**Kick-off: AC servo motor, 70 mm flange**

A drives company wants a servo motor under its own name, made by us, to go with the drives and cables it already sells to builders of packaging and handling machines. We plan 20,000 a year. It is a middle-priced industrial product: buyers compare prices, but a stopped line costs them more.

**Output.** 2.5 Nm continuous at stall, 2.1 Nm at 4,000 rpm, 7.4 Nm peak, 8,000 rpm at most, and smooth at low speed. These hold on a 175 x 175 x 10 mm steel plate in air at 40 °C. Insulation is class F.

**Drive.** 240 V three-phase, 7 A continuous, 17.7 A peak. It guards the winding by calculation, so we need no winding sensor, and no brake.

**Shaft loads,** at the middle of the shaft end: 710 N radial with 142 N inward at 1,000 rpm; 490 N radial with 98 N inward at 3,000 rpm. Bearings last 20,000 hours at either.

**Position.** Absolute over 4,096 turns, from a 7 to 12 V supply. The sensor must be replaceable without disturbing the bearings.

**Interfaces**
- Flange 70 mm square, pilot 60 j6 x 2.5 mm, M5 bolts on a 75 or 82 mm circle, tightened from the motor's side with an L-key.
- Shaft end 11 k6 x 23 mm, key 4 x 4 x 18, M4 centre thread.
- Straight M23 sockets, eight-pole power and twelve-pole signal.
- A second earth point, M4, near the flange.

**Limits.** 170 mm behind the flange face; 125 mm from the underside to the top of the sockets; motors side by side on 80 mm centres; 2.6 kg. IP54 at the shaft, IP65 elsewhere. Stored down to -20 °C.

**Making.** We have machining, grinding, presses, winding, impregnation, welding, painting and assembly in house. Suppliers cover forging, extrusion, sintering, all the usual castings, plastics and rubber, gears, springs, electronics, plating and catalogue parts.

---

**What 70 mm leaves for iron**

The bolts sit in the corners of the square and an L-key must reach them, so the body needs four corner recesses. What remains is a round stator of 63 mm. I give it a 41 mm bore and 63 mm of length. The stall torque then asks for a shear of 2.5 / (π/2 x 0.041² x 0.063) = 15 kPa at the bore, and the peak for 44 kPa. Both suit rare-earth magnets and a winding that can shed its heat into the casting.

I choose ten poles and twelve teeth, each with its own coil. A distributed winding for ten poles needs 30 slots. At this bore their pitch is π x 41 / 30 = 4.3 mm, and a 2 mm slot mouth would leave 2.3 mm for the tooth's tip. With twelve teeth I get 5 mm of tooth and short end turns.

The teeth could be separate and wound in the open, which packs in more copper. I keep a closed ring because it is round by itself and can take a heavy shrink fit. The price is a 2 mm slot mouth, through which a 1.5 mm needle must lay the wire. The stack is 180 sheets of 0.35 mm M270-35A, stamped and bonded. At 8,000 rpm the field alternates at 5 x 8,000 / 60 = 667 Hz, too fast for thick sheet.

Each coil has 24 turns of 0.75 mm wire, and four in series make a phase. I estimate 27 V per 1,000 rpm with warm magnets, so 8,000 rpm gives 216 V, under the drive's 240 V. At an estimated 0.45 Nm/A the stall torque takes 5.6 A. About 15.5 m of wire a phase has 15.5 x 0.0172 / 0.442 = 0.6 ohm, so the copper loses 3 x 5.6² x 0.6 = 56 W cold and about 80 W hot. Aramid paper lines and closes the slots, and PPS end caps insulate the ends. Both bear class F.

The rotor has two cores of 64 sheets, with ten 3 mm magnets on each. Twelve teeth and ten poles cog 60 times a turn, every 6 degrees, so I turn one core 3 degrees against the other. At 8,000 rpm a 6.4 g magnet pulls outward with 0.0064 x 838² x 0.018 = 81 N. A 0.3 mm glass bandage over them all holds it, at 10 x 81 / (2π x 32 x 0.3) = 13 MPa, where such tape bears hundreds. Its outside is 40 mm, which leaves a 0.5 mm running gap.

**Torque and heat through a thin wall**

An extruded tube with a bolted front flange would be cheap to tool. But it adds a joint between pilot and stator, its screws compete with the mounting bolts for the corners, and its recesses can't flare. The flare is needed: an M5 head on the 75 mm circle reaches in to 33.25 mm from the axis, and a straight R6.5 recess ends at 33.8 mm. So the front housing is one A380 die casting with flange, bearing seat and stator seat. At 20,000 a year the die is justified. Both seats are bored in one chucking, and the pilot is turned from the stator seat.

The stator is held by a shrink fit, which also carries the heat. The seat is 62.9 JS6 and the stack's rim is ground to 63 js6, so they overlap by 0.081 to 0.119 mm. At 120 °C aluminium outgrows the iron by about 0.068 mm, which leaves 0.013 mm in the loosest case. With 2.35 mm of wall under the recesses that is about 1.1 MPa of grip, or some 40 Nm at a friction of 0.1, against 7.4 Nm. A rim left as punched could scatter by more than the whole margin, hence the grinding.

**Two bearings and a 0.5 mm sensor gap**

The bearings' middles are 100 mm apart, and the load acts 23 mm ahead of the front one. That bearing carries 1.23 x 710 = 873 N. For 20,000 hours at 1,000 rpm it needs 873 x 1,200^(1/3) = 9.3 kN. A 6202, at about 7.8 kN, would last some 12,000 hours; a 6203, at about 9.6 kN, is enough. The shaft is C45. At the undercut behind the shaft end, 10.6 mm across, bending is 710 x 11.5 / 117 = 70 MPa and torsion at peak 32 MPa. Doubled for the notch, that makes √(140² + 3 x 64²) = 179 MPa; C45 bears about 250 MPa in rotating bending.

For position I buy a capacitive kit without bearings, 37 mm across, which counts 4,096 turns. Its disc has 0.5 mm of air on each side. With the front bearing fixed, the castings' tolerances and about 0.08 mm of differential growth would all appear in that gap. So the rear bearing, a 6001, is the fixed one: a stamped keeper plate clamps its outer ring and a circlip holds the inner one. The front one slides against a 77 N wave spring of 0.5 mm strip, with an O-ring round it against creep.

**Twenty-four wire ends, one wall**

The coils' ends face aft, where the bearing wall stands between them and the sockets. Loose leads would have to be fished through while the rotor is going in. Instead a moulded guide ring leads all 24 ends into a ring-shaped board, which joins them in star. Three brass pins rise from it into a terminal block that stands through a window in the wall. The board's FR4 and the block's PBT are usually rated for about 130 °C, so class F isn't shown there: both need a hotter grade, or proof that they stay cooler. The power socket's 1 mm² leads end in a plug that latches there. The fourth lead is earth, screwed to the rear housing. The signal harness plugs into the encoder.

The rear housing is die-cast too, and carries the two M23 sockets 30 mm apart on top. The cover closes the encoder's room. O-rings seal the spigot and the sockets, and a moulded seal the cover. At the shaft a pressed-in shield leaves 0.2 mm round the 17 mm journal.

**Putting it together**

The stator is wound, connected, tested and impregnated alone, then the hot housing goes over it. The rotor is balanced and takes both bearings and the rear housing. That unit is guided in between centres, since the magnets would otherwise snap to the bore. Sockets, plugs, encoder, cover and a hot-surface sign follow. To change the encoder one removes the cover, one plug and three screws; the bearings stay put, but the new unit needs its angle offset written.

**Against the brief**

- Stall and rated torque at 40 °C: to be tested. I estimate the hottest turn at 129 to 142 °C, within class F's 155 °C. For the board and the terminal block, class F is still to be shown. The housing may reach 110 °C, too hot to touch. Neither more copper nor a longer stack would cure that, so the manual must demand a guard against touch that lets air through, and the front housing bears a 20 mm hot-surface sign on top.
- Peak torque: to be tested, tight, and missed with hot magnets. I estimate 7.4 to 7.6 Nm at 17.7 A with magnets at 100 °C, but only about 7.2 Nm at 120 °C. More stack or turns would push cold magnets past 240 V at 8,000 rpm, so I ask the buyer: is 7.2 Nm enough when hot, or can the drive give a little over 17.7 x 7.4 / 7.2 = 18.2 A?
- 8,000 rpm on 240 V: to be tested. The 216 V holds with magnets at 100 °C; cold ones are about 10% stronger, which brings it close to 240 V. The buyer has to say whether the drive can weaken the field if they pass it.
- 7 A continuous: met on the estimate above, at 5.6 A.
- Smoothness: to be tested.
- Bearing life: just met for fatigue. The front has 9.6 kN against 9.3 kN. At the rear, 98 N inward plus the spring at its stiffest, 95 N, gives 0.46 x 113 + 1.4 x 193 = 322 N, which needs 4.9 kN at 3,000 rpm; a 6001 has about 5.1 kN. A spring of 0.6 mm strip could press with 130 N, and life would fall to some 15,000 hours. A 6201 would bear that, but its 32 mm outside leaves little of the 35 mm hub. Whether the thinner spring at its weakest, 60 N, still slides the front bearing has to be tested. The grease's life in so hot a housing isn't shown; the bearing maker must work it out.
- 4,096 turns, 7 to 12 V and encoder exchange: met. The encoder's heat limit is still to be compared with the rear housing's temperature.
- Flange, shaft end, sockets and M4 earth point: met. The pilot's j6 band must be gauged on every batch.
- L-key access: met. At the M5 head the flared recess reaches in to 31.2 mm, and the head needs 33.25 mm. The upper recesses stop before the sockets, so a long straight driver won't reach those two bolts.
- Length 154 mm of 170, height 109.5 mm of 125, width 70 mm for 80 mm centres, mass about 2.3 kg of 2.6: met.
- IP54 and IP65: to be tested.
- Storage at -20 °C: to be tested. The tightest fit then strains the thin wall to about 0.146 / 62.9 x 71,000 = 165 MPa, at the alloy's proof stress, so the skin of the recesses may yield slightly. That stays open: before release I must work out the stress at the thinnest section, and if it yields, pair housings and stacks by size.
- Price: not costed. Grinding the stack is the step to watch.

**0.2 Nm for the buyer to settle**

The motor that follows is still about 0.2 Nm short of its peak when hot. Its release waits for the buyer's answer on that, and for the open points above.

design.py (build123d, millimetres) builds the pieces and their assembly, and ends with product, the parts list, where each made piece names the folder of its shop programs. Its other words: bodies: what moves as one, the first standing still; joins: how the copies of a body hold; joints: a tree, each at 0 in the pose drawn; loose: taken away before the rest moves; flexible: thin and springy; cables: drawn only; order: each copy with the way it comes from, and how far; show: about six seconds of the product at work; stands: false if it is held, hung or bolted down; mounted: what a wall, door or bench holds; in_place: wound, tied or threaded where it sits; carries: the load of its use; yearly: how many are made in a year; spec: the ratings, loads, sizes and flows of such a product; drives: what moves each axis; tools: tool points with their payload; tolerances: datums, sizes and fits that matter, by piece. Part 1 of 2:

FILE: design.py
"""AC servo motor: 70 mm flange, two stacks, 12 teeth, 10 poles, 2.5 Nm, multiturn encoder, no brake."""

import functools
import math

from build123d import *


# Round pieces and castings are built along Z, which points out of the shaft end, with Y up.
# Stations (_Z) count from the flange face, except on the rear housing and the cover, which count from their joint faces.

# ---- Outside of the castings
FRAME = 70
HALF = FRAME / 2
BODY_LENGTH = 154
JOINT_Z = -106                      # front housing to rear housing
REAR_LENGTH = 39.5
COVER_Z = JOINT_Z - REAR_LENGTH
COVER_HEIGHT = BODY_LENGTH + COVER_Z
SIDE_DRAFT = 0.8                    # from the parting plane, Y = 0
FLAT_HALF = 10.5                    # the sides are crowned beyond this band
SIDE_CROWN = (34, 21.5)
TOP_CROWN = (21.5, 34.6)
CORNER = (31.6, 34.1)
EDGE_R = 0.8
RECESS_AT = 28.5                    # the four recesses give a key its way to the mounting bolts
RECESS_R = 6.5
RECESS_FLARE_R = 10
RECESS_FLARE_Z = -28
RECESS_DRAFT = 5
RECESS_ROOT_R = 1                   # where they meet the flange
SCOOP_Z = -10.5                     # end of the upper recesses on the rear housing
SCOOP_R = 5
SCOOP_LEAN = (24, 2)                # of that end, in plan and in side view
SCOOP_EDGE_R = 1.5                  # one radius all round the rim
STOCK = 0.5                         # machining stock on the castings
LEAD_IN = 0.5
EDGE_BREAK = 0.3                    # on cut edges that a hand meets

# ---- Flange: IEC 60072 style, pilot 60 j6, bolts M5 on a 75 or 82 circle
FLANGE_T = 9                        # at the parting; 8.1 at the corners
FLANGE_DRAFT = 1.5
FLANGE_R = 4
PILOT_D = 60
PILOT_BAND = (-0.007, 0.012)        # j6
PILOT_H = 2.5
MOUNT_D = 5.5
MOUNT_CIRCLES = (75, 82)
FACE_GROOVE_D = (37.6, 53.4)
FACE_GROOVE_Z = -1                  # depth
NOSE_Z = 1.5
SHIELD_D = 30
SHIELD_T = 1.6
SHIELD_Z = -0.8                     # its face: a hub that is seated on the shaft's shoulder runs clear
SHIELD_SEAT_Z = SHIELD_Z - SHIELD_T
SHIELD_PRESS = 0.08
SHIELD_GAP = 0.2                    # to the shaft
NOSE_BORE_D = 28
EARTH_Z = -6
EARTH_THREAD = (4, 8)               # M4 x 8
EARTH_SINK_D = 5
EARTH_PAD = (34, 14, 0.5)           # a raised pad, milled bare for the earth lug
EARTH_PAD_NOSE = 5.5                # from the hole to the round end
EARTH_PAD_R = 1.5

# ---- Bearings: bore, outside, width, outside of the inner ring
# The bearing beside the encoder is the fixed one. With preload, 490 N across and 98 N along the shaft, both last over 20,000 h at 3000 rpm.
# Both are ordered with low-friction ACM seals and polyurea grease, for 150 C.
FRONT_BEARING = (17, 40, 12, 24.4)  # 6203, sealed, C3: slides against the wave spring
REAR_BEARING = (12, 28, 8, 17.1)    # 6001, sealed, C3: clamped by the keeper plate
JOURNAL_PRESS = 0.01                # m5
SEAT_PLAY = 0.01                    # H6
FRONT_SEAT_D = FRONT_BEARING[1] + SEAT_PLAY
REAR_SEAT_D = REAR_BEARING[1] + SEAT_PLAY
FRONT_SEAT_Z = -3.5                 # floors of the seats
REAR_SEAT_Z = -9.5
SPRING_ROOM = 2
FRONT_BEARING_Z = FRONT_SEAT_Z - SPRING_ROOM   # front faces
REAR_BEARING_Z = JOINT_Z + REAR_SEAT_Z + REAR_BEARING[2]
SHAFT_CLIP = (16.2, 1, 1.1)         # DIN 471 17: groove diameter, thickness, groove width
REAR_CLIP = (11.5, 1, 1.1)          # DIN 471 12
CREEP_RING = (39.5, 1.5)            # an O-ring keeps the sliding outer ring from creeping round
CREEP_GROOVE = (42.5, -9, 2)        # diameter, front flank, width
FRONT_HUB_D = 48
FRONT_HUB_Z = FRONT_BEARING_Z - FRONT_BEARING[2]   # 2.6 from the end turns
FRONT_FLOOR_Z = -5
WAVE_SPRING = (31, 39, 0.5, 2.4)    # bore, outside, strip, height as drawn
WAVE_FREE = 3.2                     # 77 N and 710 MPa as fitted; 60 to 95 N and 870 MPa at most over 0.27 of stacked tolerance
KEEPER = (24.4, 33, 1.5)            # bore, outside, thickness
KEEPER_LOBE_R = 3.8
KEEPER_NIP = 0.15                   # the outer ring stands this far out of its hub
KEEPER_AT = 17
KEEPER_ANGLES = (67, 187, 307)      # between the solder joints of the board
KEEPER_SCREW = (2.5, 6)

# ---- Stator: a bonded stack of one-piece sheets, each tooth wound by a needle through the slots' mouths
TEETH = 12
TOOTH_ANGLE = 360 / TEETH
SHEET = 0.35                        # for 333 Hz at 4000 rpm and 667 Hz at 8000
STACK = 63                          # the die gauges the strip, and counts the sheets to this height within one sheet
SHEETS = round(STACK / SHEET)
STACK_FRONT_Z = -27
STACK_REAR_Z = STACK_FRONT_Z - STACK
STACK_MIDDLE_Z = STACK_FRONT_Z - STACK / 2
STATOR_D = 63
STATOR_SHRINK = 0.1                 # seat JS6, ground rim js6: it grips from -20 to 120 C
STATOR_LEAD_IN = (0.5, 1)           # wider than the housing's O-ring
STATOR_STEP_D = 62
STATOR_RELIEF = (0.3, 1.2, 2.2)     # undercut at the shoulder: depth, length, length with its ramp
STATOR_BORE = 41
TOOTH_W = 5
SLOT_X = (21.6, 28.9)               # along a slot's middle: back of the teeth's tips, and floor
SLOT_MOUTH = 2                      # for a needle 1.5 wide; it draws back as it lays the last layer, and has 1.9 between two coils
SLOT_CORNER_R = (0.2, 0.3)          # at the tips and at the floor
NOTCH = (30.6, 2.1)                 # along the back of the lowest tooth: floor, width
KEY_PIN = (2, 4)                    # pressed in from below; it stands in that notch, and clocks the stator
KEY_PIN_Z = STACK_REAR_Z + 5
PEG_ANGLES = (0, 90, 180)           # unevenly spaced: end caps and guide ring go on one way only
PEG_AT = 29.7
PEG_D = 1.2
PEG_HOLE = 1.4
PEG_LENGTH = 2.5
LINER_T = 0.2
LINER_R = 0.2
LINER_PLAY = 0.03                   # liners and wedges slide in; the resin fills it
LINER_LAP = 2.8                     # of liners and wedges, over each end cap
WEDGE = (5.8, 0.5)                  # shuts a slot's mouth after winding: width, thickness
CAP_D = (41.2, 61)                  # passes the rotor and the key pin
CAP_T = 2.5                         # the end turns begin this far beyond the stack
CAP_INNER = (22.4, 5)               # face and height of the wall on each tooth's tip
CAP_OUTER = (28.25, 9)              # and of the post at its root
CAP_WALL = 1.2
CAP_DRAFT = 0.6
CAP_ROOT_R = 0.5
CAP_TAB = (0.9, 2.4, 1)             # on three posts, for the guide ring: thickness, width, height
SADDLE_FLAT = 3.4                   # the end turns run straight for this long between their corners
WIRE = 0.75
WIRE_PITCH = 0.83                   # over the enamel
LAYERS = [range(0, 7), range(6, 0, -1), range(1, 7), range(6, 1, -1)]   # 24 turns, by their places along the tooth
FIRST_TURN_X = 22.8
CROSSOVER_LIFT = 0.65               # each layer crosses the last at the rear end, and stands higher there

# ---- Connection of the coils
GUIDE_D = (CAP_D[0], 58.4)
GUIDE_T = 1.2                       # insulation between end turns and solder joints
GUIDE_H = 3                         # over the bosses that carry the board
GUIDE_BOSS_D = 3
GUIDE_PLAY = 0.2                    # of its notches on the end cap's tabs
GUIDE_Z = STACK_REAR_Z - CAP_OUTER[1]
FUNNEL = (2.8, 1.3, 0.9)            # mouth, throat, depth: it finds a wire end that stands 1 off
BOARD_D = (42, 55.6)                # lies inside the spigot, so that the stack's length meets nothing
BOARD_T = 1.6
BOARD_Z = GUIDE_Z - GUIDE_H
BOARD_REAR_Z = BOARD_Z - BOARD_T
BOARD_PEG = (1.5, 1.6)              # peg, hole
BOARD_PEG_TEETH = (0, 7, 10)        # unevenly spaced: the board goes on one way only
SOLDER_END = 1                      # wires and pins stand this far through the board
TAIL = CAP_OUTER[1] + GUIDE_H + BOARD_T + SOLDER_END
TAIL_HOLE = 1
PIN_D = 1.5
PIN_CHAMFER = 0.3
PIN_HOLE = 1.7
PIN_AT = (24, 2.6)                  # radius, and degrees from a tooth's middle: half way between its wire ends
PIN_TEETH = (3, 4, 5)
PIN_PITCH = 4.2                     # in the terminal block
PIN_CRANK = (4.5, 2)                # height over the board, radius
PIN_TIP = 16
BLOCK_ANGLE = PIN_TEETH[1] * TOOTH_ANGLE + PIN_AT[1]
BLOCK = (6.5, 9, 18)                # underside, floor and mouth of the terminal block, over the board
BLOCK_WALL = 1.1
BLOCK_DRAFT = 0.5
POCKET = (4.2, 12.8, 1.9)           # depth, width, radius of the two corners that key the plug
CATCH = (0.5, 1.6, 2.4)             # for the plug's latch: height, length, width
POWER_PLUG_LENGTH = 14.5
POWER_PLUG_Z = BOARD_REAR_Z - BLOCK[1]

# ---- Rotor
POLES = 10
ROW = 32
ROTOR_SHEET = 0.5                   # the rotor's flux is steady
ROW_SHEETS = round(ROW / ROTOR_SHEET)
STAGGER = 3                         # between the two rows, against cogging
ROTOR_KEYWAY = (3, 1.5)             # width, depth
ROTOR_TAB = (2.96, 1.3)             # half the stagger off a pole; the second core goes on turned over
MAGNET_SEAT = 16.7
MAGNET_W = 9.8
MAGNET_T = 3
MAGNET_PLAY = 0.1
ROTOR_RIB_D = 36.2
ROTOR_BORE = 20
ROTOR_PRESS = 0.05
ROTOR_HOLE_D = 3.5
ROTOR_HOLE_AT = 13.2
BANDAGE_T = 0.3
BALANCE_PLATE = (39, 2)

# ---- Shaft: end 11 k6 x 23, key DIN 6885 A 4 x 4 x 18, centre thread M4 x 14
SHAFT_END = (11, 23)
SHAFT_END_BAND = (0.001, 0.012)     # k6
SHAFT_END_OVER = 0.006              # it is ground to the middle of that band
UNDERCUT = (0.6, 0.2, 2, 15)        # DIN 509 E at its shoulder: radius, depth, length, angle of the ramp
KEY = (4, 18)
KEY_FROM_TIP = 2.5
KEYWAY_DEPTH = 2.5
KEYWAY_W = KEY[0] - 0.03            # P9
KEY_Z = SHAFT_END[1] - KEY_FROM_TIP - KEY[1] / 2
TIP_THREAD = (4, 14)
COLLAR_D = 23
NECK_D = 16
TAIL_D = 10
STUB = (8, 6.5)                     # carries the encoder's hub
STUB_Z = -121
STUB_THREAD = (3, 8)
CORE_SEAT_Z = (STACK_MIDDLE_Z + ROW + BALANCE_PLATE[1], STACK_MIDDLE_Z - ROW - BALANCE_PLATE[1] - 2)

# ---- Rear housing, inside
SPIGOT_LENGTH = 6.5                 # 3.3 of it centres the housing, beyond the O-ring
SPIGOT_PLAY = 0.06
SPIGOT_D = STATOR_D - STATOR_SHRINK - SPIGOT_PLAY
SPIGOT_BORE = (59.8, 57.6, 57)       # at its mouth, behind the groove and at the bearing wall
SPIGOT_RING = (60, 1.5)             # O-ring
SPIGOT_GROOVE = (60.6, 0.7, 2.7)    # root diameter, from, to
WALL_Z = (-9, -12.5)                # the bearing wall
REAR_HUB_D = 35
REAR_HUB_Z = REAR_SEAT_Z + REAR_BEARING[2] - KEEPER_NIP
KEEPER_BOSS_R = 3
BOSS_Z = -6.5
ENCODER_SEAT_Z = -13.5
ROOM = [(8.5, 27.5, 4), (11.5, 30.3, 3), (23.2, 30.3, 3.5), (22.5, 13.2, 7), (30.7, 8.8, 3), (30.7, -11, 3), (24.8, -14.3, 4), (24.8, -18, 3),
        (19.5, -23, 3), (13.3, -23, 6.5), (9.2, -30.7, 3)]   # right half: corners and their radii
ROOM_DRAFT = 1.8
WINDOW_PLAY = 0.5                   # round the terminal block
WINDOW_DRAFT = 3
LEAD_D = 1.8                        # 1 mm2 in PTFE
LEAD_BEND = 6
LOBE = (29.7, 17.2)                 # screws lie in the lobes beside the recesses
HOUSING_SCREWS = [(s * x, y) for x, y in (LOBE, (LOBE[1], -LOBE[0])) for s in (-1, 1)]
HOUSING_SCREW = (3, 20)
HOUSING_SCREW_Z = -14
HOUSING_THREAD = 7.5
WELL_D = (6, 6.7)                   # cored wells for the screw heads: floor, mouth
WELL_RISE = (-0.7, 5.4)             # the upper wells are drawn out into the corners
CORE_HOLES = [((LOBE[0], -LOBE[1]), 22), ((LOBE[1] + 0.5, LOBE[0]), 8), *[(spot, 10) for spot in HOUSING_SCREWS[1::2]]]   # right half: place and depth; they thin the lobes
CORE_HOLE_D = 4.6
DOWEL_AT = (12.4, 31.6)
DOWEL = (2.5, 8)
DOWEL_DEPTH = 5
DOWEL_LOOSE_D = 2.6                 # in the rear housing: the spigot centres, the dowel only clocks
LUG_AT = (-23, -4)
LUG_ANGLE = 80
LUG_T = 0.8
LUG_SCREW = (4, 8)
LUG_WASHER = (4.3, 8, 0.5)          # serrated

# ---- Encoder
ENCODER_D = 37
ENCODER_PILOT = (20, 1.5)
ENCODER_STEPS = (11, 23)            # heights of the electrode housing and of the turn counter
ENCODER_EAR_AT = 22.5
ENCODER_EAR_ANGLES = (45, 225)
ENCODER_EAR_T = 2
ENCODER_SHELF = 7                   # the socket stands on this flat
ENCODER_SOCKET = (8, -15.5)
ENCODER_HUB = (14, 10)
ENCODER_SCREW = (3, 8)
HUB_SCREW = (3, 10)
PLUG = (10, 3.6, 7)
ENCODER_Z = JOINT_Z + ENCODER_SEAT_Z

# ---- Receptacles: M23 x 1, flange screws on a 19.8 square
RECEPTACLE_Z = -25                  # on the rear housing
RECEPTACLE_SIDE = 15
PAD = (57.5, 27.4, 3)
PORT_D = 17                         # the plugs of the lead sets pass it
BASE_W = 25.4
BASE_HOLES = 19.8
THREAD_D = 23
MOUTH_D = (19.8, 21.6)
POWER_HEIGHT = 39.5
POWER_BASE_T = 4
POWER_SHOULDER = 23.3
POWER_TOWER = [(4.4, BASE_W / 2, BASE_W / 2), (14, 11.9, 10.2), (POWER_SHOULDER, 12.9, 10.8)]   # height, and half widths at the middle and at the corners of its faces
POWER_SLOPE = (11.5, 28)            # of the shoulder: from this radius, in degrees
POWER_FLUTE = (11.6, 80, 12)        # for the screwdriver: root, half angle, radius
POWER_THREAD = (28, 34)
POWER_FLATS = 21.64                 # the thread runs out along the die's parting
POWER_RING_Z = 24.3
SIGNAL_HEIGHT = 22.5
SIGNAL_BASE_T = 3.5
SIGNAL_NECK = (22, 13.5)            # diameter, top
SIGNAL_SHOULDER = (24.4, 8.5)
SIGNAL_FLUTE = (17, 5.4)            # place, radius
INSERT_DEPTH = 12.5
INSERT_FLOOR = 5
PLASTIC_GRIP = 0.04
POWER_PINS = [(0, 0)] + [(5.8 * math.cos(math.radians(a)), 5.8 * math.sin(math.radians(a))) for a in (117, 180, 243)]
BRAKE_PINS = [(6.2 * math.cos(math.radians(a)), 6.2 * math.sin(math.radians(a))) for a in (-54, -18, 18, 54)]
SIGNAL_PINS = [(r * math.cos(2 * math.pi * k / n), r * math.sin(2 * math.pi * k / n)) for r, n in ((6.2, 9), (2.4, 3)) for k in range(n)]
BASE_SCREW = (2.5, 8)
BASE_THREAD = 5.5

# ---- Cover
DOME_R = 206
COVER_WALL = 2.5
COVER_DRAFT = 2
COVER_SCREWS = [(s * x, y) for x, y in ((28.3, 29), (LOBE[0], -LOBE[1])) for s in (-1, 1)]
COVER_SCREW = (3, 10)
COVER_THREAD = 7.5
COVER_HOLE_D = 3.6                  # cored, so ISO 273 coarse
COVER_SEAT_Z = -4
COVER_SEAT_R = 6.5
LIP = (50, 54, 2)                   # bore, outside, height: it centres on the bosses
SEAL_AT = 1.35                      # from the edge of the room
SEAL_GROOVE = (1.6, 1.7)            # width, depth
SEAL = (1, 2.2)                     # squeezed by 23%
SEAL_NUBS = (12, 1.8)               # number, diameter: they hold the seal in its groove

# ---- Hot-surface sign, on the flat top of the front housing
WARNING_SIGN = (20, 1.5, 0.2)       # side, corner radius, thickness
WARNING_SIGN_Z = -80                # its base; the tip points to the flange

# ---- Shipping cap
SLEEVE_D = 13
SLEEVE_LENGTH = 27.5
SLEEVE_WALL = 0.95                  # its bore narrows to 0.3 under the shaft's tip
SLEEVE_DRAFT = 0.5
HUMP = (6, 8.3, 24)                 # over the key: width, top, length
SLEEVE_RIBS = 48

# ---- Screws: pitch, clearance hole, head diameter and height (ISO 14580).
# All but the earth screw go in with medium-strength threadlocker
PITCH = {2.5: 0.45, 3: 0.5, 4: 0.7}
CLEARANCE = {2.5: 2.7, 3: 3.4, 4: 4.5}
HEAD = {2.5: (4.5, 1.85), 3: (5.5, 2.4), 4: (7, 3.1)}

UP = (Align.CENTER, Align.CENTER, Align.MIN)
DOWN = (Align.CENTER, Align.CENTER, Align.MAX)


def tan(degrees):
    return math.tan(math.radians(degrees))


def polar(radius, degrees):
    return radius * math.cos(math.radians(degrees)), radius * math.sin(math.radians(degrees))


def turned(*points, rounds=()):
    """A half section of (radius, z) points, to be revolved about Z; rounds lists (corner number, radius)."""
    with BuildSketch() as section:
        Polygon(*points, align=None)
        for k, radius in rounds:
            fillet(section.vertices().sort_by_distance((*points[k], 0))[0], radius)
    return Plane.XZ * section.sketch


def drill_depth(d, depth):
    """Depth of a tap drill's full diameter: three pitches past the thread, or 0.9 over a blind wall."""
    return depth + (0.9 if d < 3 else 3 * PITCH[d])


def tapped_hole(d, depth):
    """Half section of a blind tapped hole that runs down from z = 0, with a 140 degree drill point."""
    core, full = (d - PITCH[d]) / 2, drill_depth(d, depth)
    return turned((0, 0), (d / 2, 0), (d / 2, -depth), (core, -depth), (core, -full), (0, -full - core * tan(20)))


def dowel_hole(d, depth):
    """Half section of a reamed dowel hole, with the drilled point below it."""
    r = d / 2
    return turned((0, 0), (r + 0.3, 0), (r, -0.3), (r, -depth), (r - 0.1, -depth), (r - 0.1, -depth - 0.7), (0, -depth - 0.7 - (r - 0.1) * tan(20)))


def bored(section):
    """The room that a half section sweeps about Z."""
    with BuildPart() as room:
        revolve(section, Axis.Z)
    return room.part


# ---------------------------------------------------------------- castings

def crowned_square(rounded=True):
    """Section of the housings before the corner recesses are taken out."""
    band = (HALF - FLAT_HALF * tan(SIDE_DRAFT), FLAT_HALF)
    with BuildSketch() as section:
        with BuildLine():
            Line((HALF, 0), band)
            ThreePointArc(band, SIDE_CROWN, CORNER)
            ThreePointArc(CORNER, TOP_CROWN, (FLAT_HALF, HALF))
            Line((FLAT_HALF, HALF), (0, HALF))
            mirror(about=Plane.YZ)
            mirror(about=Plane.XZ)
        make_face()
        if rounded:
            fillet([v for v in section.vertices() if min(abs(v.X), abs(v.Y)) > RECESS_AT], EDGE_R)
    return section.sketch


def recess_section(radius, z, angle=0):
    """A corner recess: a round root between two drafted walls."""
    centre = Vector(RECESS_AT, RECESS_AT)
    upper, lower = centre + polar(radius, 180 + RECESS_DRAFT), centre + polar(radius, 270 - RECESS_DRAFT)
    with BuildSketch() as section:
        with BuildLine():
            ThreePointArc(upper, centre + polar(radius, 225), lower)
            Polyline(lower, lower + polar(16, -RECESS_DRAFT), centre + (16, 16), upper + polar(16, 90 + RECESS_DRAFT), upper)
        make_face()
    return Pos(0, 0, z) * Rot(0, 0, angle) * section.sketch


def recess_radius(z):
    """The recesses flare toward the flange."""
    return RECESS_R + (RECESS_FLARE_R - RECESS_R) * (z - RECESS_FLARE_Z) / (-FLANGE_T - RECESS_FLARE_Z)


def rims(edges, ends):
    """Of the edges that recesses have left, those that don't lie in an end face."""
    return [e for e in edges if all(abs(e.center().Z - z) > 0.01 for z in ends)]


def rear_section(rounded=True):
    """Section of the rear housing and the cover: only the lower recesses run on to the end."""
    with BuildSketch() as section:
        add(crowned_square(rounded))
        add([recess_section(RECESS_R, 0, angle) for angle in (180, 270)], mode=Mode.SUBTRACT)
        fillet([v for v in section.vertices() if min(abs(v.X), -v.Y) > FLAT_HALF + 1 and max(abs(v.X), -v.Y) > HALF - 2], EDGE_R)
    return section.sketch


def flange_back():
    """The drafted rear face of the flange's upper half."""
    return Plane((0, 0, -FLANGE_T), z_dir=(0, -tan(FLANGE_DRAFT), 1))


def front_recesses():
    """The four recesses of the front housing; they blend into the flange."""
    with BuildPart() as cutter:
        loft([recess_section(recess_radius(z), z) for z in (0, RECESS_FLARE_Z)], ruled=True)
        extrude(recess_section(RECESS_R, RECESS_FLARE_Z), amount=-JOINT_Z, dir=(0, 0, -1))
        split(bisect_by=flange_back(), keep=Keep.BOTTOM)
        fillet([e for e in cutter.faces().sort_by(Axis.Z)[-1].edges() if min(e.center().X, e.center().Y) < RECESS_AT], RECESS_ROOT_R)
        mirror(about=Plane.XZ)
        mirror(about=Plane.YZ)
    return cutter.part


def earth_pad_outline():
    length, width, _ = EARTH_PAD
    with BuildSketch() as outline:
        with Locations((EARTH_PAD_NOSE - length / 2, 0)):
            Rectangle(length, width)
        fillet(outline.vertices().group_by(Axis.X)[0], EARTH_PAD_R)
        fillet(outline.vertices().group_by(Axis.X)[-1], width / 2 - 0.2)
    return Plane((0, HALF - 0.5, EARTH_Z), x_dir=(0, 0, 1), z_dir=(0, 1, 0)) * outline.sketch


@functools.cache
def front_core():
    """The room for bearing and stator as cast, with four ribs under the recesses and a boss for the earth thread."""
    mouth, hub, seat = STATOR_D / 2 - 0.25, FRONT_HUB_D / 2, FRONT_BEARING[1] / 2 - STOCK
    end, nose = JOINT_Z - STOCK, NOSE_BORE_D / 2 - STOCK
    with BuildPart() as core:
        revolve(turned((0, end), (mouth, end), (mouth - 0.72, STACK_FRONT_Z), (mouth - 1.4, FRONT_FLOOR_Z), (hub + 0.6, FRONT_FLOOR_Z),
                       (hub, FRONT_HUB_Z), (seat + 0.2, FRONT_HUB_Z), (seat - 0.4, FRONT_SEAT_Z - STOCK), (nose + 0.2, FRONT_SEAT_Z - STOCK),
                       (nose, SHIELD_SEAT_Z), (0, SHIELD_SEAT_Z), rounds=[(3, 1), (4, 1), (5, 2), (7, 0.8)]), Axis.Z)
        with Locations((0, 0, RECESS_FLARE_Z)), GridLocations(2 * RECESS_AT, 2 * RECESS_AT, 2, 2):
            Cone(RECESS_R + 2.4, recess_radius(0) + 2.4, -RECESS_FLARE_Z, align=UP, mode=Mode.SUBTRACT)
        with BuildSketch(Plane.XY.offset(FRONT_FLOOR_Z + 1)):
            with PolarLocations(hub + 3.5, 4, 45):
                Rectangle(11, 4)
        extrude(amount=FRONT_HUB_Z - FRONT_FLOOR_Z + 1.5, taper=2.5, mode=Mode.SUBTRACT)
        with BuildSketch(Plane.XY.offset(FRONT_FLOOR_Z + 1)):
            with Locations((0, hub + 4)):
                Rectangle(9, 10)
        extrude(amount=EARTH_Z - FRONT_FLOOR_Z - 5.5, taper=4, mode=Mode.SUBTRACT)
    return core.part


def flange_outline():
    edge = HALF - HALF * tan(SIDE_DRAFT)
    with BuildSketch() as outline:
        Polygon((HALF, 0), (edge, HALF), (-edge, HALF), (-HALF, 0), (-edge, -HALF), (edge, -HALF), align=None)
        fillet([v for v in outline.vertices() if abs(v.Y) > 1], FLANGE_R)
    return outline.sketch


@functools.cache
def front_casting():
    """The front housing as it leaves the die."""
    groove_in, groove_out = (d / 2 for d in FACE_GROOVE_D)
    top, nose = PILOT_H + STOCK, NOSE_BORE_D / 2 - STOCK
    with BuildPart() as flange:
        extrude(Plane.XY.offset(STOCK) * flange_outline(), amount=FLANGE_T + 2 * STOCK, dir=(0, 0, -1))
        split(bisect_by=Plane.XZ, keep=Keep.BOTTOM)
        split(bisect_by=flange_back())
        fillet([e for e in flange.faces().sort_by(Axis.Z)[0].edges() if e.center().Y > 1], EDGE_R)
        mirror(about=Plane.XZ)
    with BuildPart() as casting:
        extrude(Plane.XY.offset(FRONT_FLOOR_Z) * crowned_square(), amount=FRONT_FLOOR_Z - JOINT_Z + STOCK, dir=(0, 0, -1))
        add(front_recesses(), mode=Mode.SUBTRACT)
        fillet([e for e in rims(casting.edges(Select.NEW), (JOINT_Z - STOCK,)) if max(abs(e.center().X), abs(e.center().Y)) > HALF - 2], EDGE_R)
        add(flange.part)
        extrude(earth_pad_outline(), amount=0.5 + EARTH_PAD[2] + STOCK, taper=5)
        revolve(turned((0, 0), (PILOT_D / 2 + STOCK + 0.2, 0), (PILOT_D / 2 + STOCK - 0.1, top), (0, top)), Axis.Z)
        revolve(turned((0, top), (groove_out + 0.2, top), (groove_out - 0.5, FACE_GROOVE_Z), (groove_in + 0.4, FACE_GROOVE_Z), (groove_in, NOSE_Z),
                       (nose + 0.9, NOSE_Z), (nose, SHIELD_SEAT_Z), (0, SHIELD_SEAT_Z), rounds=[(2, 1), (3, 1), (4, 0.8)]), Axis.Z, mode=Mode.SUBTRACT)
        add(front_core(), mode=Mode.SUBTRACT)
    return casting.part


def make_front_housing():
    pilot, shield, nose, seat = PILOT_D / 2, SHIELD_D / 2, NOSE_BORE_D / 2, FRONT_SEAT_D / 2
    bore, step = (STATOR_D - STATOR_SHRINK) / 2, STATOR_STEP_D / 2
    relief, floor, ramp = STATOR_RELIEF
    with BuildPart() as housing:
        add(front_casting())
        # flange face and pilot
        revolve(turned((FRAME, 0), (pilot, 0), (pilot, PILOT_H - LEAD_IN), (pilot - LEAD_IN, PILOT_H), (0, PILOT_H), (0, 5), (FRAME, 5)), Axis.Z, mode=Mode.SUBTRACT)
        chamfer(housing.faces().filter_by(Plane.XY).filter_by_position(Axis.Z, -0.01, 0.01).sort_by(SortBy.AREA)[-1].outer_wire().edges(), EDGE_BREAK)
        # seat of the shield
        revolve(turned((0, NOSE_Z), (shield + LEAD_IN, NOSE_Z), (shield, NOSE_Z - LEAD_IN), (shield, SHIELD_SEAT_Z), (nose, SHIELD_SEAT_Z),
                       (nose, FRONT_SEAT_Z - 1), (0, FRONT_SEAT_Z - 1)), Axis.Z, mode=Mode.SUBTRACT)
        # joint face, stator seat with its shoulder, and room for the end cap
        revolve(turned((0, JOINT_Z - 1), (FRAME, JOINT_Z - 1), (FRAME, JOINT_Z), (bore + STATOR_LEAD_IN[0], JOINT_Z), (bore, JOINT_Z + STATOR_LEAD_IN[1]),
                       (bore, STACK_FRONT_Z - ramp), (bore + relief, STACK_FRONT_Z - floor), (bore + relief, STACK_FRONT_Z), (step, STACK_FRONT_Z),
                       (step, STACK_FRONT_Z + CAP_T + 0.6), (step - 1.5, STACK_FRONT_Z + CAP_T + 2.1), (0, STACK_FRONT_Z + CAP_T + 2.1)), Axis.Z, mode=Mode.SUBTRACT)
        # bearing seat and its O-ring groove
        revolve(turned((0, FRONT_HUB_Z), (seat + LEAD_IN, FRONT_HUB_Z), (seat, FRONT_HUB_Z + LEAD_IN), (seat, FRONT_SEAT_Z), (0, FRONT_SEAT_Z)), Axis.Z, mode=Mode.SUBTRACT)
        with Locations((0, 0, CREEP_GROOVE[1])):
            Cylinder(CREEP_GROOVE[0] / 2, CREEP_GROOVE[2], align=DOWN, mode=Mode.SUBTRACT)
        with BuildSketch():
            with PolarLocations(sum(MOUNT_CIRCLES) / 4, 4, 45):
                SlotCenterToCenter((MOUNT_CIRCLES[1] - MOUNT_CIRCLES[0]) / 2, MOUNT_D)
        extrude(amount=-FLANGE_T, mode=Mode.SUBTRACT)
        with Locations(Location((0, HALF + EARTH_PAD[2], EARTH_Z), (-90, 0, 0))):
            Box(FRAME, FRAME, 1, align=UP, mode=Mode.SUBTRACT)
            add(bored(tapped_hole(*EARTH_THREAD)), mode=Mode.SUBTRACT)
            Cone(0, EARTH_SINK_D / 2, EARTH_SINK_D / 2, align=DOWN, mode=Mode.SUBTRACT)
        with Locations(*[Location((x, y, JOINT_Z), (180, 0, 0)) for x, y in HOUSING_SCREWS]):
            add(bored(tapped_hole(HOUSING_SCREW[0], HOUSING_THREAD)), mode=Mode.SUBTRACT)
        with Locations(Location((*DOWEL_AT, JOINT_Z), (180, 0, 0))):
            add(bored(dowel_hole(DOWEL[0], DOWEL_DEPTH)), mode=Mode.SUBTRACT)
        with Locations(Location((0, -HALF, KEY_PIN_Z), (90, 0, 0))):
            add(bored(dowel_hole(KEY_PIN[0], KEY_PIN[1] + 1)), mode=Mode.SUBTRACT)
    return housing.part


def room_outline(grow=0.0):
    """Outline of the encoder's room at the cover joint; the seal follows it."""
    corners = ROOM + [(-x, y, r) for x, y, r in reversed(ROOM)]
    with BuildSketch() as outline:
        Polygon(*[c[:2] for c in reversed(corners)], align=None)
        for x, y, radius in corners:
            fillet(outline.vertices().sort_by_distance((x, y, 0))[0], radius)
        if grow:
            offset(amount=grow)
    return outline.sketch


def ear_places():
    return [polar(ENCODER_EAR_AT, angle) for angle in ENCODER_EAR_ANGLES]


def keeper_places():
    return [polar(KEEPER_AT, angle) for angle in KEEPER_ANGLES]


def socket_outline(grow=0.0):
    """The pocket of the terminal block, with X pointing away from the shaft. Its outer corners are rounder than the inner ones."""
    depth, width, radius = POCKET
    with BuildSketch() as outline:
        Rectangle(depth + 2 * grow, width + 2 * grow)
        fillet(outline.vertices().group_by(Axis.X)[-1], radius + grow)
        fillet(outline.vertices().group_by(Axis.X)[0], 0.4 + max(grow, 0) / 2)
    return outline.sketch


def window_outline(z):
    """The window for the terminal block at station z; it narrows toward the encoder, and lets the block's catch pass."""
    grow = WINDOW_PLAY + (z - WALL_Z[1]) * tan(WINDOW_DRAFT)
    with BuildSketch() as outline:
        with Locations((0, -CATCH[0] / 2)):
            Rectangle(POCKET[0] + 2 * (BLOCK_WALL + grow), POCKET[1] + CATCH[0] + 2 * (BLOCK_WALL + grow))
        fillet(outline.vertices().group_by(Axis.X)[-1], POCKET[2] + BLOCK_WALL + grow)
        fillet(outline.vertices().group_by(Axis.X)[0], 1 + grow)
    return Rot(0, 0, BLOCK_ANGLE) * Pos(PIN_AT[0], 0, z) * outline.sketch


@functools.cache
def bearing_core():
    """The rear housing's room on the stator side as cast: hub, screw bosses and the window for the terminal block."""
    (mouth, neck, wall), hub = (d / 2 for d in SPIGOT_BORE), REAR_HUB_D / 2
    seat, bore = REAR_BEARING[1] / 2 - STOCK, ENCODER_PILOT[0] / 2 - STOCK
    top, face, floor, back = SPIGOT_LENGTH + STOCK, REAR_HUB_Z + STOCK, REAR_SEAT_Z + STOCK, ENCODER_SEAT_Z - STOCK
    with BuildPart() as core:
        revolve(turned((0, top), (mouth, top), (neck, SPIGOT_GROOVE[2] + 0.7), (wall, WALL_Z[0]), (hub + 0.5, WALL_Z[0]), (hub, face), (seat + 0.2, face), (seat - 0.3, floor),
                       (bore + 0.2, floor), (bore - 0.2, back), (0, back), rounds=[(3, 1), (4, 1), (7, 0.8)]), Axis.Z)
        with Locations(*[(x, y, WALL_Z[0] - 1) for x, y in ear_places() + [LUG_AT]]):
            Cone(3.8, 3.3, BOSS_Z - WALL_Z[0] + 1, align=UP, mode=Mode.SUBTRACT)
        with Locations(*[(x, y, face) for x, y in keeper_places()]):
            Cone(KEEPER_BOSS_R + 0.4, KEEPER_BOSS_R, face - WALL_Z[0] + 0.5, align=DOWN, mode=Mode.SUBTRACT)
        extrude(window_outline(WALL_Z[0] + 1), amount=WALL_Z[0] - WALL_Z[1] + 1, dir=(0, 0, -1), taper=WINDOW_DRAFT)
    return core.part


@functools.cache
def encoder_core():
    """The rear housing's room on the cover side as cast, with pads for the encoder and the earth lug."""
    with BuildPart() as core:
        mouth = Plane.XY.offset(-REAR_LENGTH - STOCK)
        extrude(mouth * room_outline(), amount=REAR_LENGTH + STOCK + WALL_Z[1], dir=(0, 0, 1))
        draft(core.faces().filter_by(lambda f: abs(f.normal_at().Z) < 0.5), mouth, ROOM_DRAFT)
        fillet(core.edges().group_by(Axis.Z)[-1], 1)
        extrude(window_outline(WALL_Z[1]), amount=1.2, dir=(0, 0, -1), taper=-ROOM_DRAFT)   # the window runs on through that fillet
        pad = WALL_Z[1] - ENCODER_SEAT_Z + STOCK
        with Locations((0, 0, ENCODER_SEAT_Z - STOCK)):
            Cone(ENCODER_D / 2 - 0.5, ENCODER_D / 2, pad + 1, align=UP, mode=Mode.SUBTRACT)
            with Locations(*ear_places(), LUG_AT):
                Cone(3.4, 3.9, pad + 1, align=UP, mode=Mode.SUBTRACT)
    return core.part


@functools.cache
def screw_cores():
    """Wells of the housing screws, cored from behind; they lie outside the cover's seal."""
    depth = REAR_LENGTH + STOCK + HOUSING_SCREW_Z
    with BuildPart() as cores:
        with BuildSketch(Plane.XY.offset(-REAR_LENGTH - STOCK)):
            for x, y in HOUSING_SCREWS:
                if y > 0:
                    SlotCenterPoint((x + math.copysign(1, x) * WELL_RISE[0] / 2, y + WELL_RISE[1] / 2), (x, y), WELL_D[1])
                else:
                    with Locations((x, y)):
                        Circle(WELL_D[1] / 2)
        extrude(amount=depth, taper=math.degrees(math.atan((WELL_D[1] - WELL_D[0]) / 2 / depth)))
    return cores.solids()


@functools.cache
def lobe_cores():
    with BuildPart() as cores:
        for (x, y), depth in CORE_HOLES:
            with Locations((x, y, STOCK), (-x, y, STOCK)):
                Cone(CORE_HOLE_D / 2 - depth * tan(1.5), CORE_HOLE_D / 2, depth, align=DOWN)
    return cores.solids()


def scoop(side):
    """An upper recess, which runs out before the receptacles."""
    with BuildPart() as cutter:
        extrude(recess_section(RECESS_R, -SCOOP_Z, 0 if side > 0 else 90), amount=4 * -SCOOP_Z, dir=(0, 0, -1))
        split(bisect_by=Plane((side * HALF, RECESS_AT, SCOOP_Z), z_dir=(side * tan(SCOOP_LEAN[0]), tan(SCOOP_LEAN[1]), 1)))
        end = cutter.faces().sort_by(Axis.Z)[0]
        fillet([e for e in end.edges() if min(abs(e.center().X), e.center().Y) < RECESS_AT], SCOOP_R)
    return cutter.part


def port_places():
    return [Location((side * RECEPTACLE_SIDE, HALF, RECEPTACLE_Z), (-90, 0, 0)) for side in (-1, 1)]


@functools.cache
def rear_casting():
    """The rear housing as it leaves the die."""
    spigot = SPIGOT_D / 2 + STOCK
    with BuildPart() as casting:
        extrude(Plane.XY.offset(STOCK) * rear_section(rounded=False), amount=REAR_LENGTH + 2 * STOCK, dir=(0, 0, -1))
        add([scoop(side) for side in (-1, 1)], mode=Mode.SUBTRACT)
        fillet(rims(casting.edges(Select.NEW), (STOCK,)), SCOOP_EDGE_R)
        fillet([e for e in casting.edges().filter_by(Axis.Z) if math.dist((abs(e.center().X), e.center().Y), CORNER) < 0.01], EDGE_R)
        with BuildSketch(Plane((0, HALF - 2, RECEPTACLE_Z), x_dir=(1, 0, 0), z_dir=(0, 1, 0))):
            RectangleRounded(PAD[0] + 0.3, PAD[1] + 0.3, PAD[2])
        extrude(amount=2 + STOCK, taper=5)
        revolve(turned((0, 0), (spigot + 0.1, 0), (spigot - 0.2, SPIGOT_LENGTH + STOCK), (0, SPIGOT_LENGTH + STOCK)), Axis.Z)
        add([bearing_core(), encoder_core()], mode=Mode.SUBTRACT)
        add([*screw_cores(), *lobe_cores()], mode=Mode.SUBTRACT)
        with Locations(*port_places()), Locations((0, 0, 1)):
            Cone(PORT_D / 2 - 0.7, PORT_D / 2, 11, align=DOWN, mode=Mode.SUBTRACT)
    return casting.part


def make_rear_housing():
    spigot, seat, floor = SPIGOT_D / 2, REAR_SEAT_D / 2, REAR_SEAT_Z
    root, near, far = SPIGOT_GROOVE
    with BuildPart() as housing:
        add(rear_casting())
        # joint face, spigot and O-ring groove
        revolve(turned((FRAME, 0), (spigot, 0), (spigot, near), (root / 2, near), (root / 2, far), (spigot, far), (spigot, SPIGOT_LENGTH - LEAD_IN),
                       (spigot - LEAD_IN, SPIGOT_LENGTH), (0, SPIGOT_LENGTH), (0, SPIGOT_LENGTH + 1), (FRAME, SPIGOT_LENGTH + 1)), Axis.Z, mode=Mode.SUBTRACT)
        # the hub's face, the bearing seat and the encoder's register, in one bore
        with Locations((0, 0, REAR_HUB_Z)):
            Cylinder(KEEPER_AT + KEEPER_LOBE_R, 2 * STOCK, align=UP, mode=Mode.SUBTRACT)
        revolve(turned((0, REAR_HUB_Z), (seat + LEAD_IN, REAR_HUB_Z), (seat, REAR_HUB_Z - LEAD_IN), (seat, floor), (ENCODER_PILOT[0] / 2, floor),
                       (ENCODER_PILOT[0] / 2, ENCODER_SEAT_Z - 1), (0, ENCODER_SEAT_Z - 1)), Axis.Z, mode=Mode.SUBTRACT)
        # cover face, receptacle pad and the pads inside
        with Locations((0, 0, -REAR_LENGTH)):
            Box(2 * FRAME, 2 * FRAME, 1, align=DOWN, mode=Mode.SUBTRACT)
        with Locations((0, HALF + 1, RECEPTACLE_Z)):
            Box(FRAME, 2, REAR_LENGTH, mode=Mode.SUBTRACT)
        with Locations((0, 0, ENCODER_SEAT_Z)):
            Cylinder(ENCODER_D / 2, 1, align=DOWN, mode=Mode.SUBTRACT)
            with Locations(*ear_places(), LUG_AT):
                Cylinder(3.8, 1, align=DOWN, mode=Mode.SUBTRACT)
        with Locations(Plane.XY.offset(ENCODER_SEAT_Z)):
            with Locations(*ear_places()):
                Cylinder(ENCODER_SCREW[0] / 2, BOSS_Z - ENCODER_SEAT_Z, align=UP, mode=Mode.SUBTRACT)
            with Locations(LUG_AT):
                Cylinder(LUG_SCREW[0] / 2, BOSS_Z - ENCODER_SEAT_Z, align=UP, mode=Mode.SUBTRACT)
        with Locations(*[Location((x, y, -REAR_LENGTH), (180, 0, 0)) for x, y in COVER_SCREWS]):
            add(bored(tapped_hole(COVER_SCREW[0], COVER_THREAD)), mode=Mode.SUBTRACT)
        with Locations(*port_places()), GridLocations(BASE_HOLES, BASE_HOLES, 2, 2):
            add(bored(tapped_hole(BASE_SCREW[0], BASE_THREAD)), mode=Mode.SUBTRACT)
        with Locations(*[(x, y, REAR_HUB_Z) for x, y in keeper_places()]):
            add(bored(tapped_hole(KEEPER_SCREW[0], BASE_THREAD)), mode=Mode.SUBTRACT)
        with Locations(*HOUSING_SCREWS):
            Cylinder(CLEARANCE[HOUSING_SCREW[0]] / 2, -HOUSING_SCREW_Z, align=DOWN, mode=Mode.SUBTRACT)
        with Locations(DOWEL_AT):
            add(bored(dowel_hole(DOWEL_LOOSE_D, DOWEL[1] - DOWEL_DEPTH + 0.5)), mode=Mode.SUBTRACT)
    return housing.part


@functools.cache
def cover_outside():
    """The solid outer form of the cover: a dome with four screw seats."""
    with BuildPart() as cover:
        extrude(Plane.XY.offset(STOCK) * rear_section(), amount=COVER_HEIGHT + 1, dir=(0, 0, -1), taper=COVER_DRAFT)
        with Locations(Location((0, 0, DOME_R - COVER_HEIGHT), (90, 0, 0))):
            Sphere(DOME_R, mode=Mode.INTERSECT)
        with Locations(*[(x, y, COVER_SEAT_Z) for x, y in COVER_SCREWS]):
            Cone(COVER_SEAT_R + 0.6, COVER_SEAT_R - 0.2, 4, align=DOWN, mode=Mode.SUBTRACT)
    return cover.part


@functools.cache
def cover_casting():
    """The cover as it leaves the die."""
    bore, outside, high = LIP
    with BuildPart() as hollow:
        with Locations((0, 0, high + STOCK)):
            Cone(bore / 2 - 0.7, bore / 2, COVER_HEIGHT + high + STOCK, align=DOWN)
        with Locations(Location((0, 0, DOME_R - COVER_HEIGHT), (90, 0, 0))):
            Sphere(DOME_R - COVER_WALL, mode=Mode.INTERSECT)
        fillet(hollow.edges().filter_by(GeomType.CIRCLE).filter_by(lambda e: e.radius < bore and e.center().Z < 0), 1.5)
    with BuildPart() as groove:
        floor = Plane.XY.offset(-SEAL_GROOVE[1])
        extrude(floor * room_outline(SEAL_AT + SEAL_GROOVE[0] / 2 - 0.1), amount=SEAL_GROOVE[1] + 2 * STOCK, dir=(0, 0, 1), taper=-5)
        extrude(floor * room_outline(SEAL_AT - SEAL_GROOVE[0] / 2 + 0.1), amount=SEAL_GROOVE[1] + 2 * STOCK, dir=(0, 0, 1), taper=5, mode=Mode.SUBTRACT)
    with BuildPart() as cover:
        add(cover_outside())
        Cone(outside / 2 + STOCK, outside / 2 + STOCK / 2, high + STOCK, align=UP)
        add([hollow.part, groove.part], mode=Mode.SUBTRACT)
        with Locations(*[(x, y, STOCK) for x, y in COVER_SCREWS]):
            Cone(COVER_HOLE_D / 2 + 0.3, COVER_HOLE_D / 2, STOCK - COVER_SEAT_Z, align=DOWN, mode=Mode.SUBTRACT)
    return cover.part


def make_rear_cover():
    lip, high = LIP[1] / 2, LIP[2]
    with BuildPart() as cover:
        add(cover_casting())
        revolve(turned((FRAME, 0), (lip, 0), (lip, high - LEAD_IN), (lip - LEAD_IN, high), (0, high), (0, 2 * high), (FRAME, 2 * high)), Axis.Z, mode=Mode.SUBTRACT)
    return cover.part


def make_cover_seal():
    with BuildPart() as seal:
        with BuildSketch():
            add(room_outline(SEAL_AT + SEAL[0] / 2))
            add(room_outline(SEAL_AT - SEAL[0] / 2), mode=Mode.SUBTRACT)
        extrude(amount=SEAL[1])
        fillet(seal.edges().filter_by(Plane.XY), 0.4)
        (count, nub), middle = SEAL_NUBS, room_outline(SEAL_AT).wire()
        with Locations(*[middle @ ((k + 0.5) / count) + (0, 0, 0.45) for k in range(count)]):
            Cylinder(nub / 2, SEAL[1] / 2, align=UP)
    return seal.part


def keeper_outline():
    with BuildSketch() as outline:
        Circle(KEEPER[1] / 2)
        with Locations(*keeper_places()):
            Circle(KEEPER_LOBE_R)
        fillet([v for v in outline.vertices() if any(abs(math.dist((v.X, v.Y), spot) - KEEPER_LOBE_R) < 0.01 for spot in keeper_places())
                and abs(math.hypot(v.X, v.Y) - KEEPER[1] / 2) < 0.01], 3)
    return outline.sketch


def make_keeper_plate():
    """Clamps the outer ring of the fixed bearing against its shoulder."""
    with BuildPart() as plate:
        extrude(keeper_outline(), amount=KEEPER[2])
        Hole(KEEPER[0] / 2)
        with Locations(*keeper_places()):
            Hole(CLEARANCE[KEEPER_SCREW[0]] / 2)
    return plate.part


def make_shaft_shield():
    outer, inner = (SHIELD_D + SHIELD_PRESS) / 2, FRONT_BEARING[0] / 2 + SHIELD_GAP
    with BuildPart() as shield:
        revolve(turned((inner, 0), (outer - 0.3, 0), (outer, 0.3), (outer, SHIELD_T - 0.2), (outer - 0.2, SHIELD_T), (inner, SHIELD_T)), Axis.Z)
    return shield.part


# ---------------------------------------------------------------- stator

def slot_corners(play=0.0):
    """One flank of a slot that lies along X, from the tooth's tip to the floor."""
    half = TOOTH_ANGLE / 2
    return [Vector(x, x * tan(half) - (TOOTH_W / 2 + play) / math.cos(math.radians(half))) for x in (SLOT_X[0] + play, SLOT_X[1] - play)]


def slot_outline():
    flank = [(STATOR_BORE / 2 - 1, SLOT_MOUTH / 2), (SLOT_X[0], SLOT_MOUTH / 2), *[(p.X, p.Y) for p in slot_corners()]]
    with BuildSketch() as slot:
        Polygon(*[(x, -y) for x, y in flank], *reversed(flank), align=None)
        for corner, radius in zip(slot_corners(), SLOT_CORNER_R):
            fillet([v for v in slot.vertices() if math.dist((v.X, abs(v.Y)), (corner.X, corner.Y)) < 0.01], radius)
    return slot.sketch


def notch_outline():
    floor, width = NOTCH
    with BuildSketch() as notch:
        with Locations((0, -floor)):
            RectangleRounded(width, width, 0.2, align=(Align.CENTER, Align.MAX))
    return notch.sketch


def slotted_ring(bore, outside):
    """Yoke and teeth; the first tooth lies along X."""
    with BuildSketch() as ring:
        Circle(outside / 2)
        Circle(bore / 2, mode=Mode.SUBTRACT)
        with PolarLocations(0, TEETH, TOOTH_ANGLE / 2):
            add(slot_outline(), mode=Mode.SUBTRACT)
    return ring.sketch


def peg_places():
    return [polar(PEG_AT, angle) for angle in PEG_ANGLES]

def make_stator_lamination():
    """The holes take the pins of the bonding jig, and then the end caps' pegs."""
    with BuildPart() as sheet:
        with BuildSketch():
            add(slotted_ring(STATOR_BORE, STATOR_D))
            add(notch_outline(), mode=Mode.SUBTRACT)
        extrude(amount=SHEET)
        with Locations(*peg_places()):
            Hole(PEG_HOLE / 2)
    return sheet.part


def cap_saddle():
    """What the end cap carries on each tooth: a rounded saddle for the end turns, between a wall and a post."""
    (near, wall), (far, post), corner = CAP_INNER, CAP_OUTER, (TOOTH_W - SADDLE_FLAT) / 2
    crown, lean = CAP_T + corner + LINER_T, (post - CAP_T) * tan(CAP_DRAFT)
    with BuildPart() as saddle:
        extrude(turned((near - CAP_WALL, CAP_T), (far + CAP_WALL, CAP_T), (far + CAP_WALL - lean, post), (far + lean, post), (far, crown), (near, crown),
                       (near - lean, wall), (near - CAP_WALL, wall), rounds=[(4, CAP_ROOT_R), (5, CAP_ROOT_R)]), amount=TOOTH_W / 2, both=True)
        draft(saddle.faces().filter_by(Plane.XZ), Plane.XY.offset(CAP_T), CAP_DRAFT)
        fillet([e for e in saddle.edges().filter_by(Axis.X) if abs(e.center().Z - crown) < 0.01], corner)
        with BuildSketch(Plane.XY.offset(CAP_T)):   # the wall's wings, over the tooth's tip
            root, edge = (Vector(SLOT_X[0], y).rotate(Axis.Z, -TOOTH_ANGLE / 2) for y in (slot_corners()[0].Y, SLOT_MOUTH / 2))
            Polygon((0, 0), edge, root, (root.X, -root.Y), (edge.X, -edge.Y), align=None)
            Circle(CAP_D[0] / 2, mode=Mode.SUBTRACT)
        extrude(amount=wall - CAP_T, taper=CAP_DRAFT)
    return saddle.part


def tab_places():
    return [Rot(0, 0, angle) * Pos(CAP_OUTER[0] + CAP_WALL / 2, 0) for angle in PEG_ANGLES]


def make_end_cap():
    """Insulates one end of the stack. It has the sheets' outline, so that needle, liners and wedges pass it."""
    thick, wide, high = CAP_TAB
    with BuildPart() as cap:
        extrude(slotted_ring(*CAP_D), amount=CAP_T)
        with PolarLocations(0, TEETH):
            add(cap_saddle())
        with BuildSketch(Plane.XY.offset(CAP_OUTER[1])):
            with Locations(*tab_places()):
                Rectangle(thick, wide)
        extrude(amount=high)
        chamfer(cap.edges().group_by(Axis.Z)[-1].group_by(SortBy.LENGTH)[0], 0.4)
        with Locations(*peg_places()):
            Cylinder(PEG_D / 2, PEG_LENGTH, align=DOWN)
        chamfer(cap.edges().group_by(Axis.Z)[0], 0.3)
    return cap.part


def liner_corners():
    """The outer face of a slot liner: down one flank, across the floor and up the other."""
    tip, floor = slot_corners(LINER_PLAY)
    flank = [tip + (floor - tip).normalized() * SLOT_CORNER_R[0], floor]
    return [Vector(p.X, -p.Y) for p in flank] + flank[::-1]


def make_slot_liner():
    with BuildPart() as liner:
        with BuildSketch():
            with BuildLine():
                FilletPolyline(*liner_corners(), radius=LINER_R + LINER_T)
                offset(amount=LINER_T, side=Side.LEFT)
            make_face()
        extrude(amount=STACK / 2 + LINER_LAP, both=True)
    return liner.part


def make_slot_wedge():
    """Lies behind two teeth's tips, between the liner's flanks; the resin seals its edges."""
    with BuildPart() as wedge:
        with BuildSketch():
            RectangleRounded(WEDGE[0], STACK + 2 * LINER_LAP, 1)
        extrude(amount=WEDGE[1])
    return wedge.part


def coil_turns():
    """Each turn's place along the tooth, its distance from the tooth's middle and its layer."""
    return [(FIRST_TURN_X + WIRE_PITCH * place, TOOTH_W / 2 + LINER_T + WIRE_PITCH * (layer + 0.5), layer) for layer, places in enumerate(LAYERS) for place in places]


def coil_corners():
    """The wire's path as for bent_wire. z = 0 is the rear of the stack, where each turn steps on to the next."""
    turns = coil_turns()
    corners = [(Vector(turns[0][0], -turns[0][1], -TAIL), 0, 0)]
    for (x, y, layer), following in zip(turns, turns[1:] + [None]):
        radius = y - SADDLE_FLAT / 2
        corners += [(Vector(x, side * y, STACK + CAP_T + radius), radius, 0) for side in (-1, 1)]
        if following:
            next_x, next_y, next_layer = following
            next_radius, step = next_y - SADDLE_FLAT / 2, (next_x - x) / 2
            rear = -CAP_T - (radius + next_radius + CROSSOVER_LIFT * (layer + next_layer)) / 2
            corners += [(Vector(x, y, rear), radius, step), (Vector(x + step, -next_y, rear), next_radius, step)]
    return corners + [(Vector(turns[-1][0], turns[-1][1], -TAIL), 0, 0)]


def bent_wire(corners, d):
    """Round wire that leaves its first point along Z. At each (corner, radius, step) it turns a right angle, and moves on by the step along X."""
    with BuildPart() as wire:
        with BuildLine() as path:
            here = corners[0][0]
            for (corner, radius, step), (after, _, _) in zip(corners[1:], corners[2:]):
                moved = corner + (step, 0, 0)
                heading, leaving = (corner - here).normalized(), (after - moved).normalized()
                start, end = corner - heading * radius, moved + leaving * radius
                Line(here, start)
                if step:   # a quarter turn of a helix
                    centre, shares = start + leaving * radius, [k / 8 for k in range(9)]
                    Spline(*[centre + (heading * math.sin(s * math.pi / 2) - leaving * math.cos(s * math.pi / 2)) * radius + (s * step, 0, 0) for s in shares], tangents=(heading, leaving))
                else:
                    TangentArc(start, end, tangent=heading)
                here = end
            Line(here, corners[-1][0])
        with BuildSketch(Plane(corners[0][0])):
            Circle(d / 2)
        sweep(path=path.wire())
    return wire.part


def make_coil():
    with BuildPart() as coil:
        add(bent_wire(coil_corners(), WIRE))
    return coil.part


def on_tooth(point, tooth):
    """A point of the first tooth, carried round to another."""
    turned_point = Vector(*point[:2]).rotate(Axis.Z, tooth * TOOTH_ANGLE)
    return turned_point.X, turned_point.Y


def coil_ends(tooth):
    """Where a coil's start and finish pass through the board."""
    turns = coil_turns()
    return [on_tooth((turns[0][0], -turns[0][1]), tooth), on_tooth(turns[-1], tooth)]


def pin_places(teeth):
    """The places on the board between a coil's two ends: for the phase pins, and for the pegs."""
    return [polar(PIN_AT[0], tooth * TOOTH_ANGLE + PIN_AT[1]) for tooth in teeth]


@functools.cache
def guide_funnels():
    mouth, throat, depth = FUNNEL
    with BuildPart() as funnels:
        with Locations(*[end for tooth in range(TEETH) for end in coil_ends(tooth)]):
            add(bored(turned((0, 0), (mouth / 2, 0), (throat / 2, -depth), (TAIL_HOLE / 2, -GUIDE_H), (0, -GUIDE_H))))
    return funnels.solids()


@functools.cache
def guide_body():
    with BuildPart() as ring:
        with BuildSketch():
            Circle(GUIDE_D[1] / 2)
            Circle(GUIDE_D[0] / 2, mode=Mode.SUBTRACT)
            with Locations(*tab_places()):
                RectangleRounded(CAP_TAB[0] + 2 * GUIDE_PLAY, CAP_TAB[1] + GUIDE_PLAY, GUIDE_PLAY, mode=Mode.SUBTRACT)
        extrude(amount=-GUIDE_T)
        with BuildSketch(Plane.XY.offset(-GUIDE_T)):
            for tooth in range(TEETH):
                SlotArc(Edge.make_line(coil_ends(tooth)[1], coil_ends(tooth + 1)[0]), GUIDE_BOSS_D)
            with Locations(*pin_places(BOARD_PEG_TEETH)):
                Circle(GUIDE_BOSS_D / 2)
        extrude(amount=GUIDE_T - GUIDE_H, taper=2)
        with Locations(*[(x, y, -GUIDE_H) for x, y in pin_places(BOARD_PEG_TEETH)]):
            Cylinder(BOARD_PEG[0] / 2, BOARD_T + 0.8, align=DOWN)
        chamfer(ring.edges().group_by(Axis.Z)[0], 0.3)
    return ring.part


def make_guide_ring():
    """Lies on the rear end cap's posts, leads the 24 wire ends into the board, and carries that on three pegs."""
    with BuildPart() as ring:
        add(guide_body())
        add(guide_funnels(), mode=Mode.SUBTRACT)
    return ring.part


def make_connection_board():
    with BuildPart() as board:
        with BuildSketch():
            Circle(BOARD_D[1] / 2)
            Circle(BOARD_D[0] / 2, mode=Mode.SUBTRACT)
            with Locations(*[end for tooth in range(TEETH) for end in coil_ends(tooth)]):
                Circle(TAIL_HOLE / 2, mode=Mode.SUBTRACT)
            with Locations(*pin_places(PIN_TEETH)):
                Circle(PIN_HOLE / 2, mode=Mode.SUBTRACT)
            with Locations(*pin_places(BOARD_PEG_TEETH)):
                Circle(BOARD_PEG[1] / 2, mode=Mode.SUBTRACT)
        extrude(amount=BOARD_T)
    return board.part


# Pins and terminal block are built with Z pointing aft from the board's rear face, the power plug with Z pointing aft from its nose.

def crank_offset():
    """From an outer pin's place in the terminal block to its hole in the board, a tooth further round."""
    return Vector(polar(PIN_AT[0], TOOTH_ANGLE)) - Vector(PIN_AT[0], PIN_PITCH)


def crank_corners():
    (height, radius), reach = PIN_CRANK, crank_offset().length
    return [(Vector(0, 0, PIN_TIP), 0, 0), (Vector(0, 0, height), radius, 0), (Vector(reach, 0, height), radius, 0), (Vector(reach, 0, -BOARD_T - SOLDER_END), 0, 0)]


def make_straight_pin():
    with BuildPart() as pin:
        with Locations((0, 0, PIN_TIP)):
            Cylinder(PIN_D / 2, PIN_TIP + BOARD_T + SOLDER_END, align=DOWN)
        chamfer(pin.edges().filter_by(GeomType.CIRCLE), PIN_CHAMFER)
    return pin.part


def make_cranked_pin():
    with BuildPart() as pin:
        add(bent_wire(crank_corners(), PIN_D))
        ends = pin.edges().filter_by(GeomType.CIRCLE).sort_by(Axis.Z)
        chamfer([ends[0], ends[-1]], PIN_CHAMFER)
    return pin.part


def block_pins():
    return [(0, k * PIN_PITCH) for k in (1, 0, -1)]


@functools.cache
def block_outside():
    """The terminal block's solid form; it is widest under the catch, where its mould parts."""
    (under, _, mouth), (high, length, width) = BLOCK, CATCH
    parting, end = Plane.XY.offset(mouth - length), POCKET[1] / 2 + BLOCK_WALL
    with BuildPart() as block:
        extrude(parting * socket_outline(BLOCK_WALL), amount=length, dir=(0, 0, 1), taper=BLOCK_DRAFT)
        chamfer(block.edges().group_by(Axis.Z)[-1], 0.3)
        extrude(parting * socket_outline(BLOCK_WALL), amount=mouth - length - under, dir=(0, 0, -1), taper=BLOCK_DRAFT)
        with BuildSketch(Plane.YZ.offset(-POCKET[0] / 2)):
            with Locations((end, mouth - length)):
                Polygon((-0.4, 0), (high, 0), (high, 0.3), (-0.4, length - 0.1), align=None)
        extrude(amount=width)
        with BuildSketch(Plane.XY.offset(under)):   # two legs stand on the board, clear of its solder joints
            with Locations((2.4, 0)):
                Rectangle(1.3, 8)
            with Locations((-2.3, 0)):
                Rectangle(1.3, 3)
        extrude(amount=-under, taper=BLOCK_DRAFT)
    return block.part


@functools.cache
def block_pocket():
    _, floor, mouth = BLOCK
    with BuildPart() as pocket:
        extrude(Plane.XY.offset(floor) * socket_outline(), amount=mouth - floor, dir=(0, 0, 1), taper=-BLOCK_DRAFT)
    return pocket.part


@functools.cache
def block_holes():
    """Holes that grip the pins, each with a lead-in."""
    (under, floor, _), radius = BLOCK, (PIN_D - PLASTIC_GRIP) / 2
    with BuildPart() as holes:
        with Locations(*block_pins()):
            add(bored(turned((0, under), (radius + LEAD_IN, under), (radius, under + LEAD_IN), (radius, floor), (0, floor))))
    return holes.solids()


def make_terminal_block():
    """Pushed over the three pins once all joints are soldered. It stands through the bearing wall, and is the power plug's socket."""
    with BuildPart() as block:
        add(block_outside())
        add([block_pocket(), *block_holes()], mode=Mode.SUBTRACT)
    return block.part
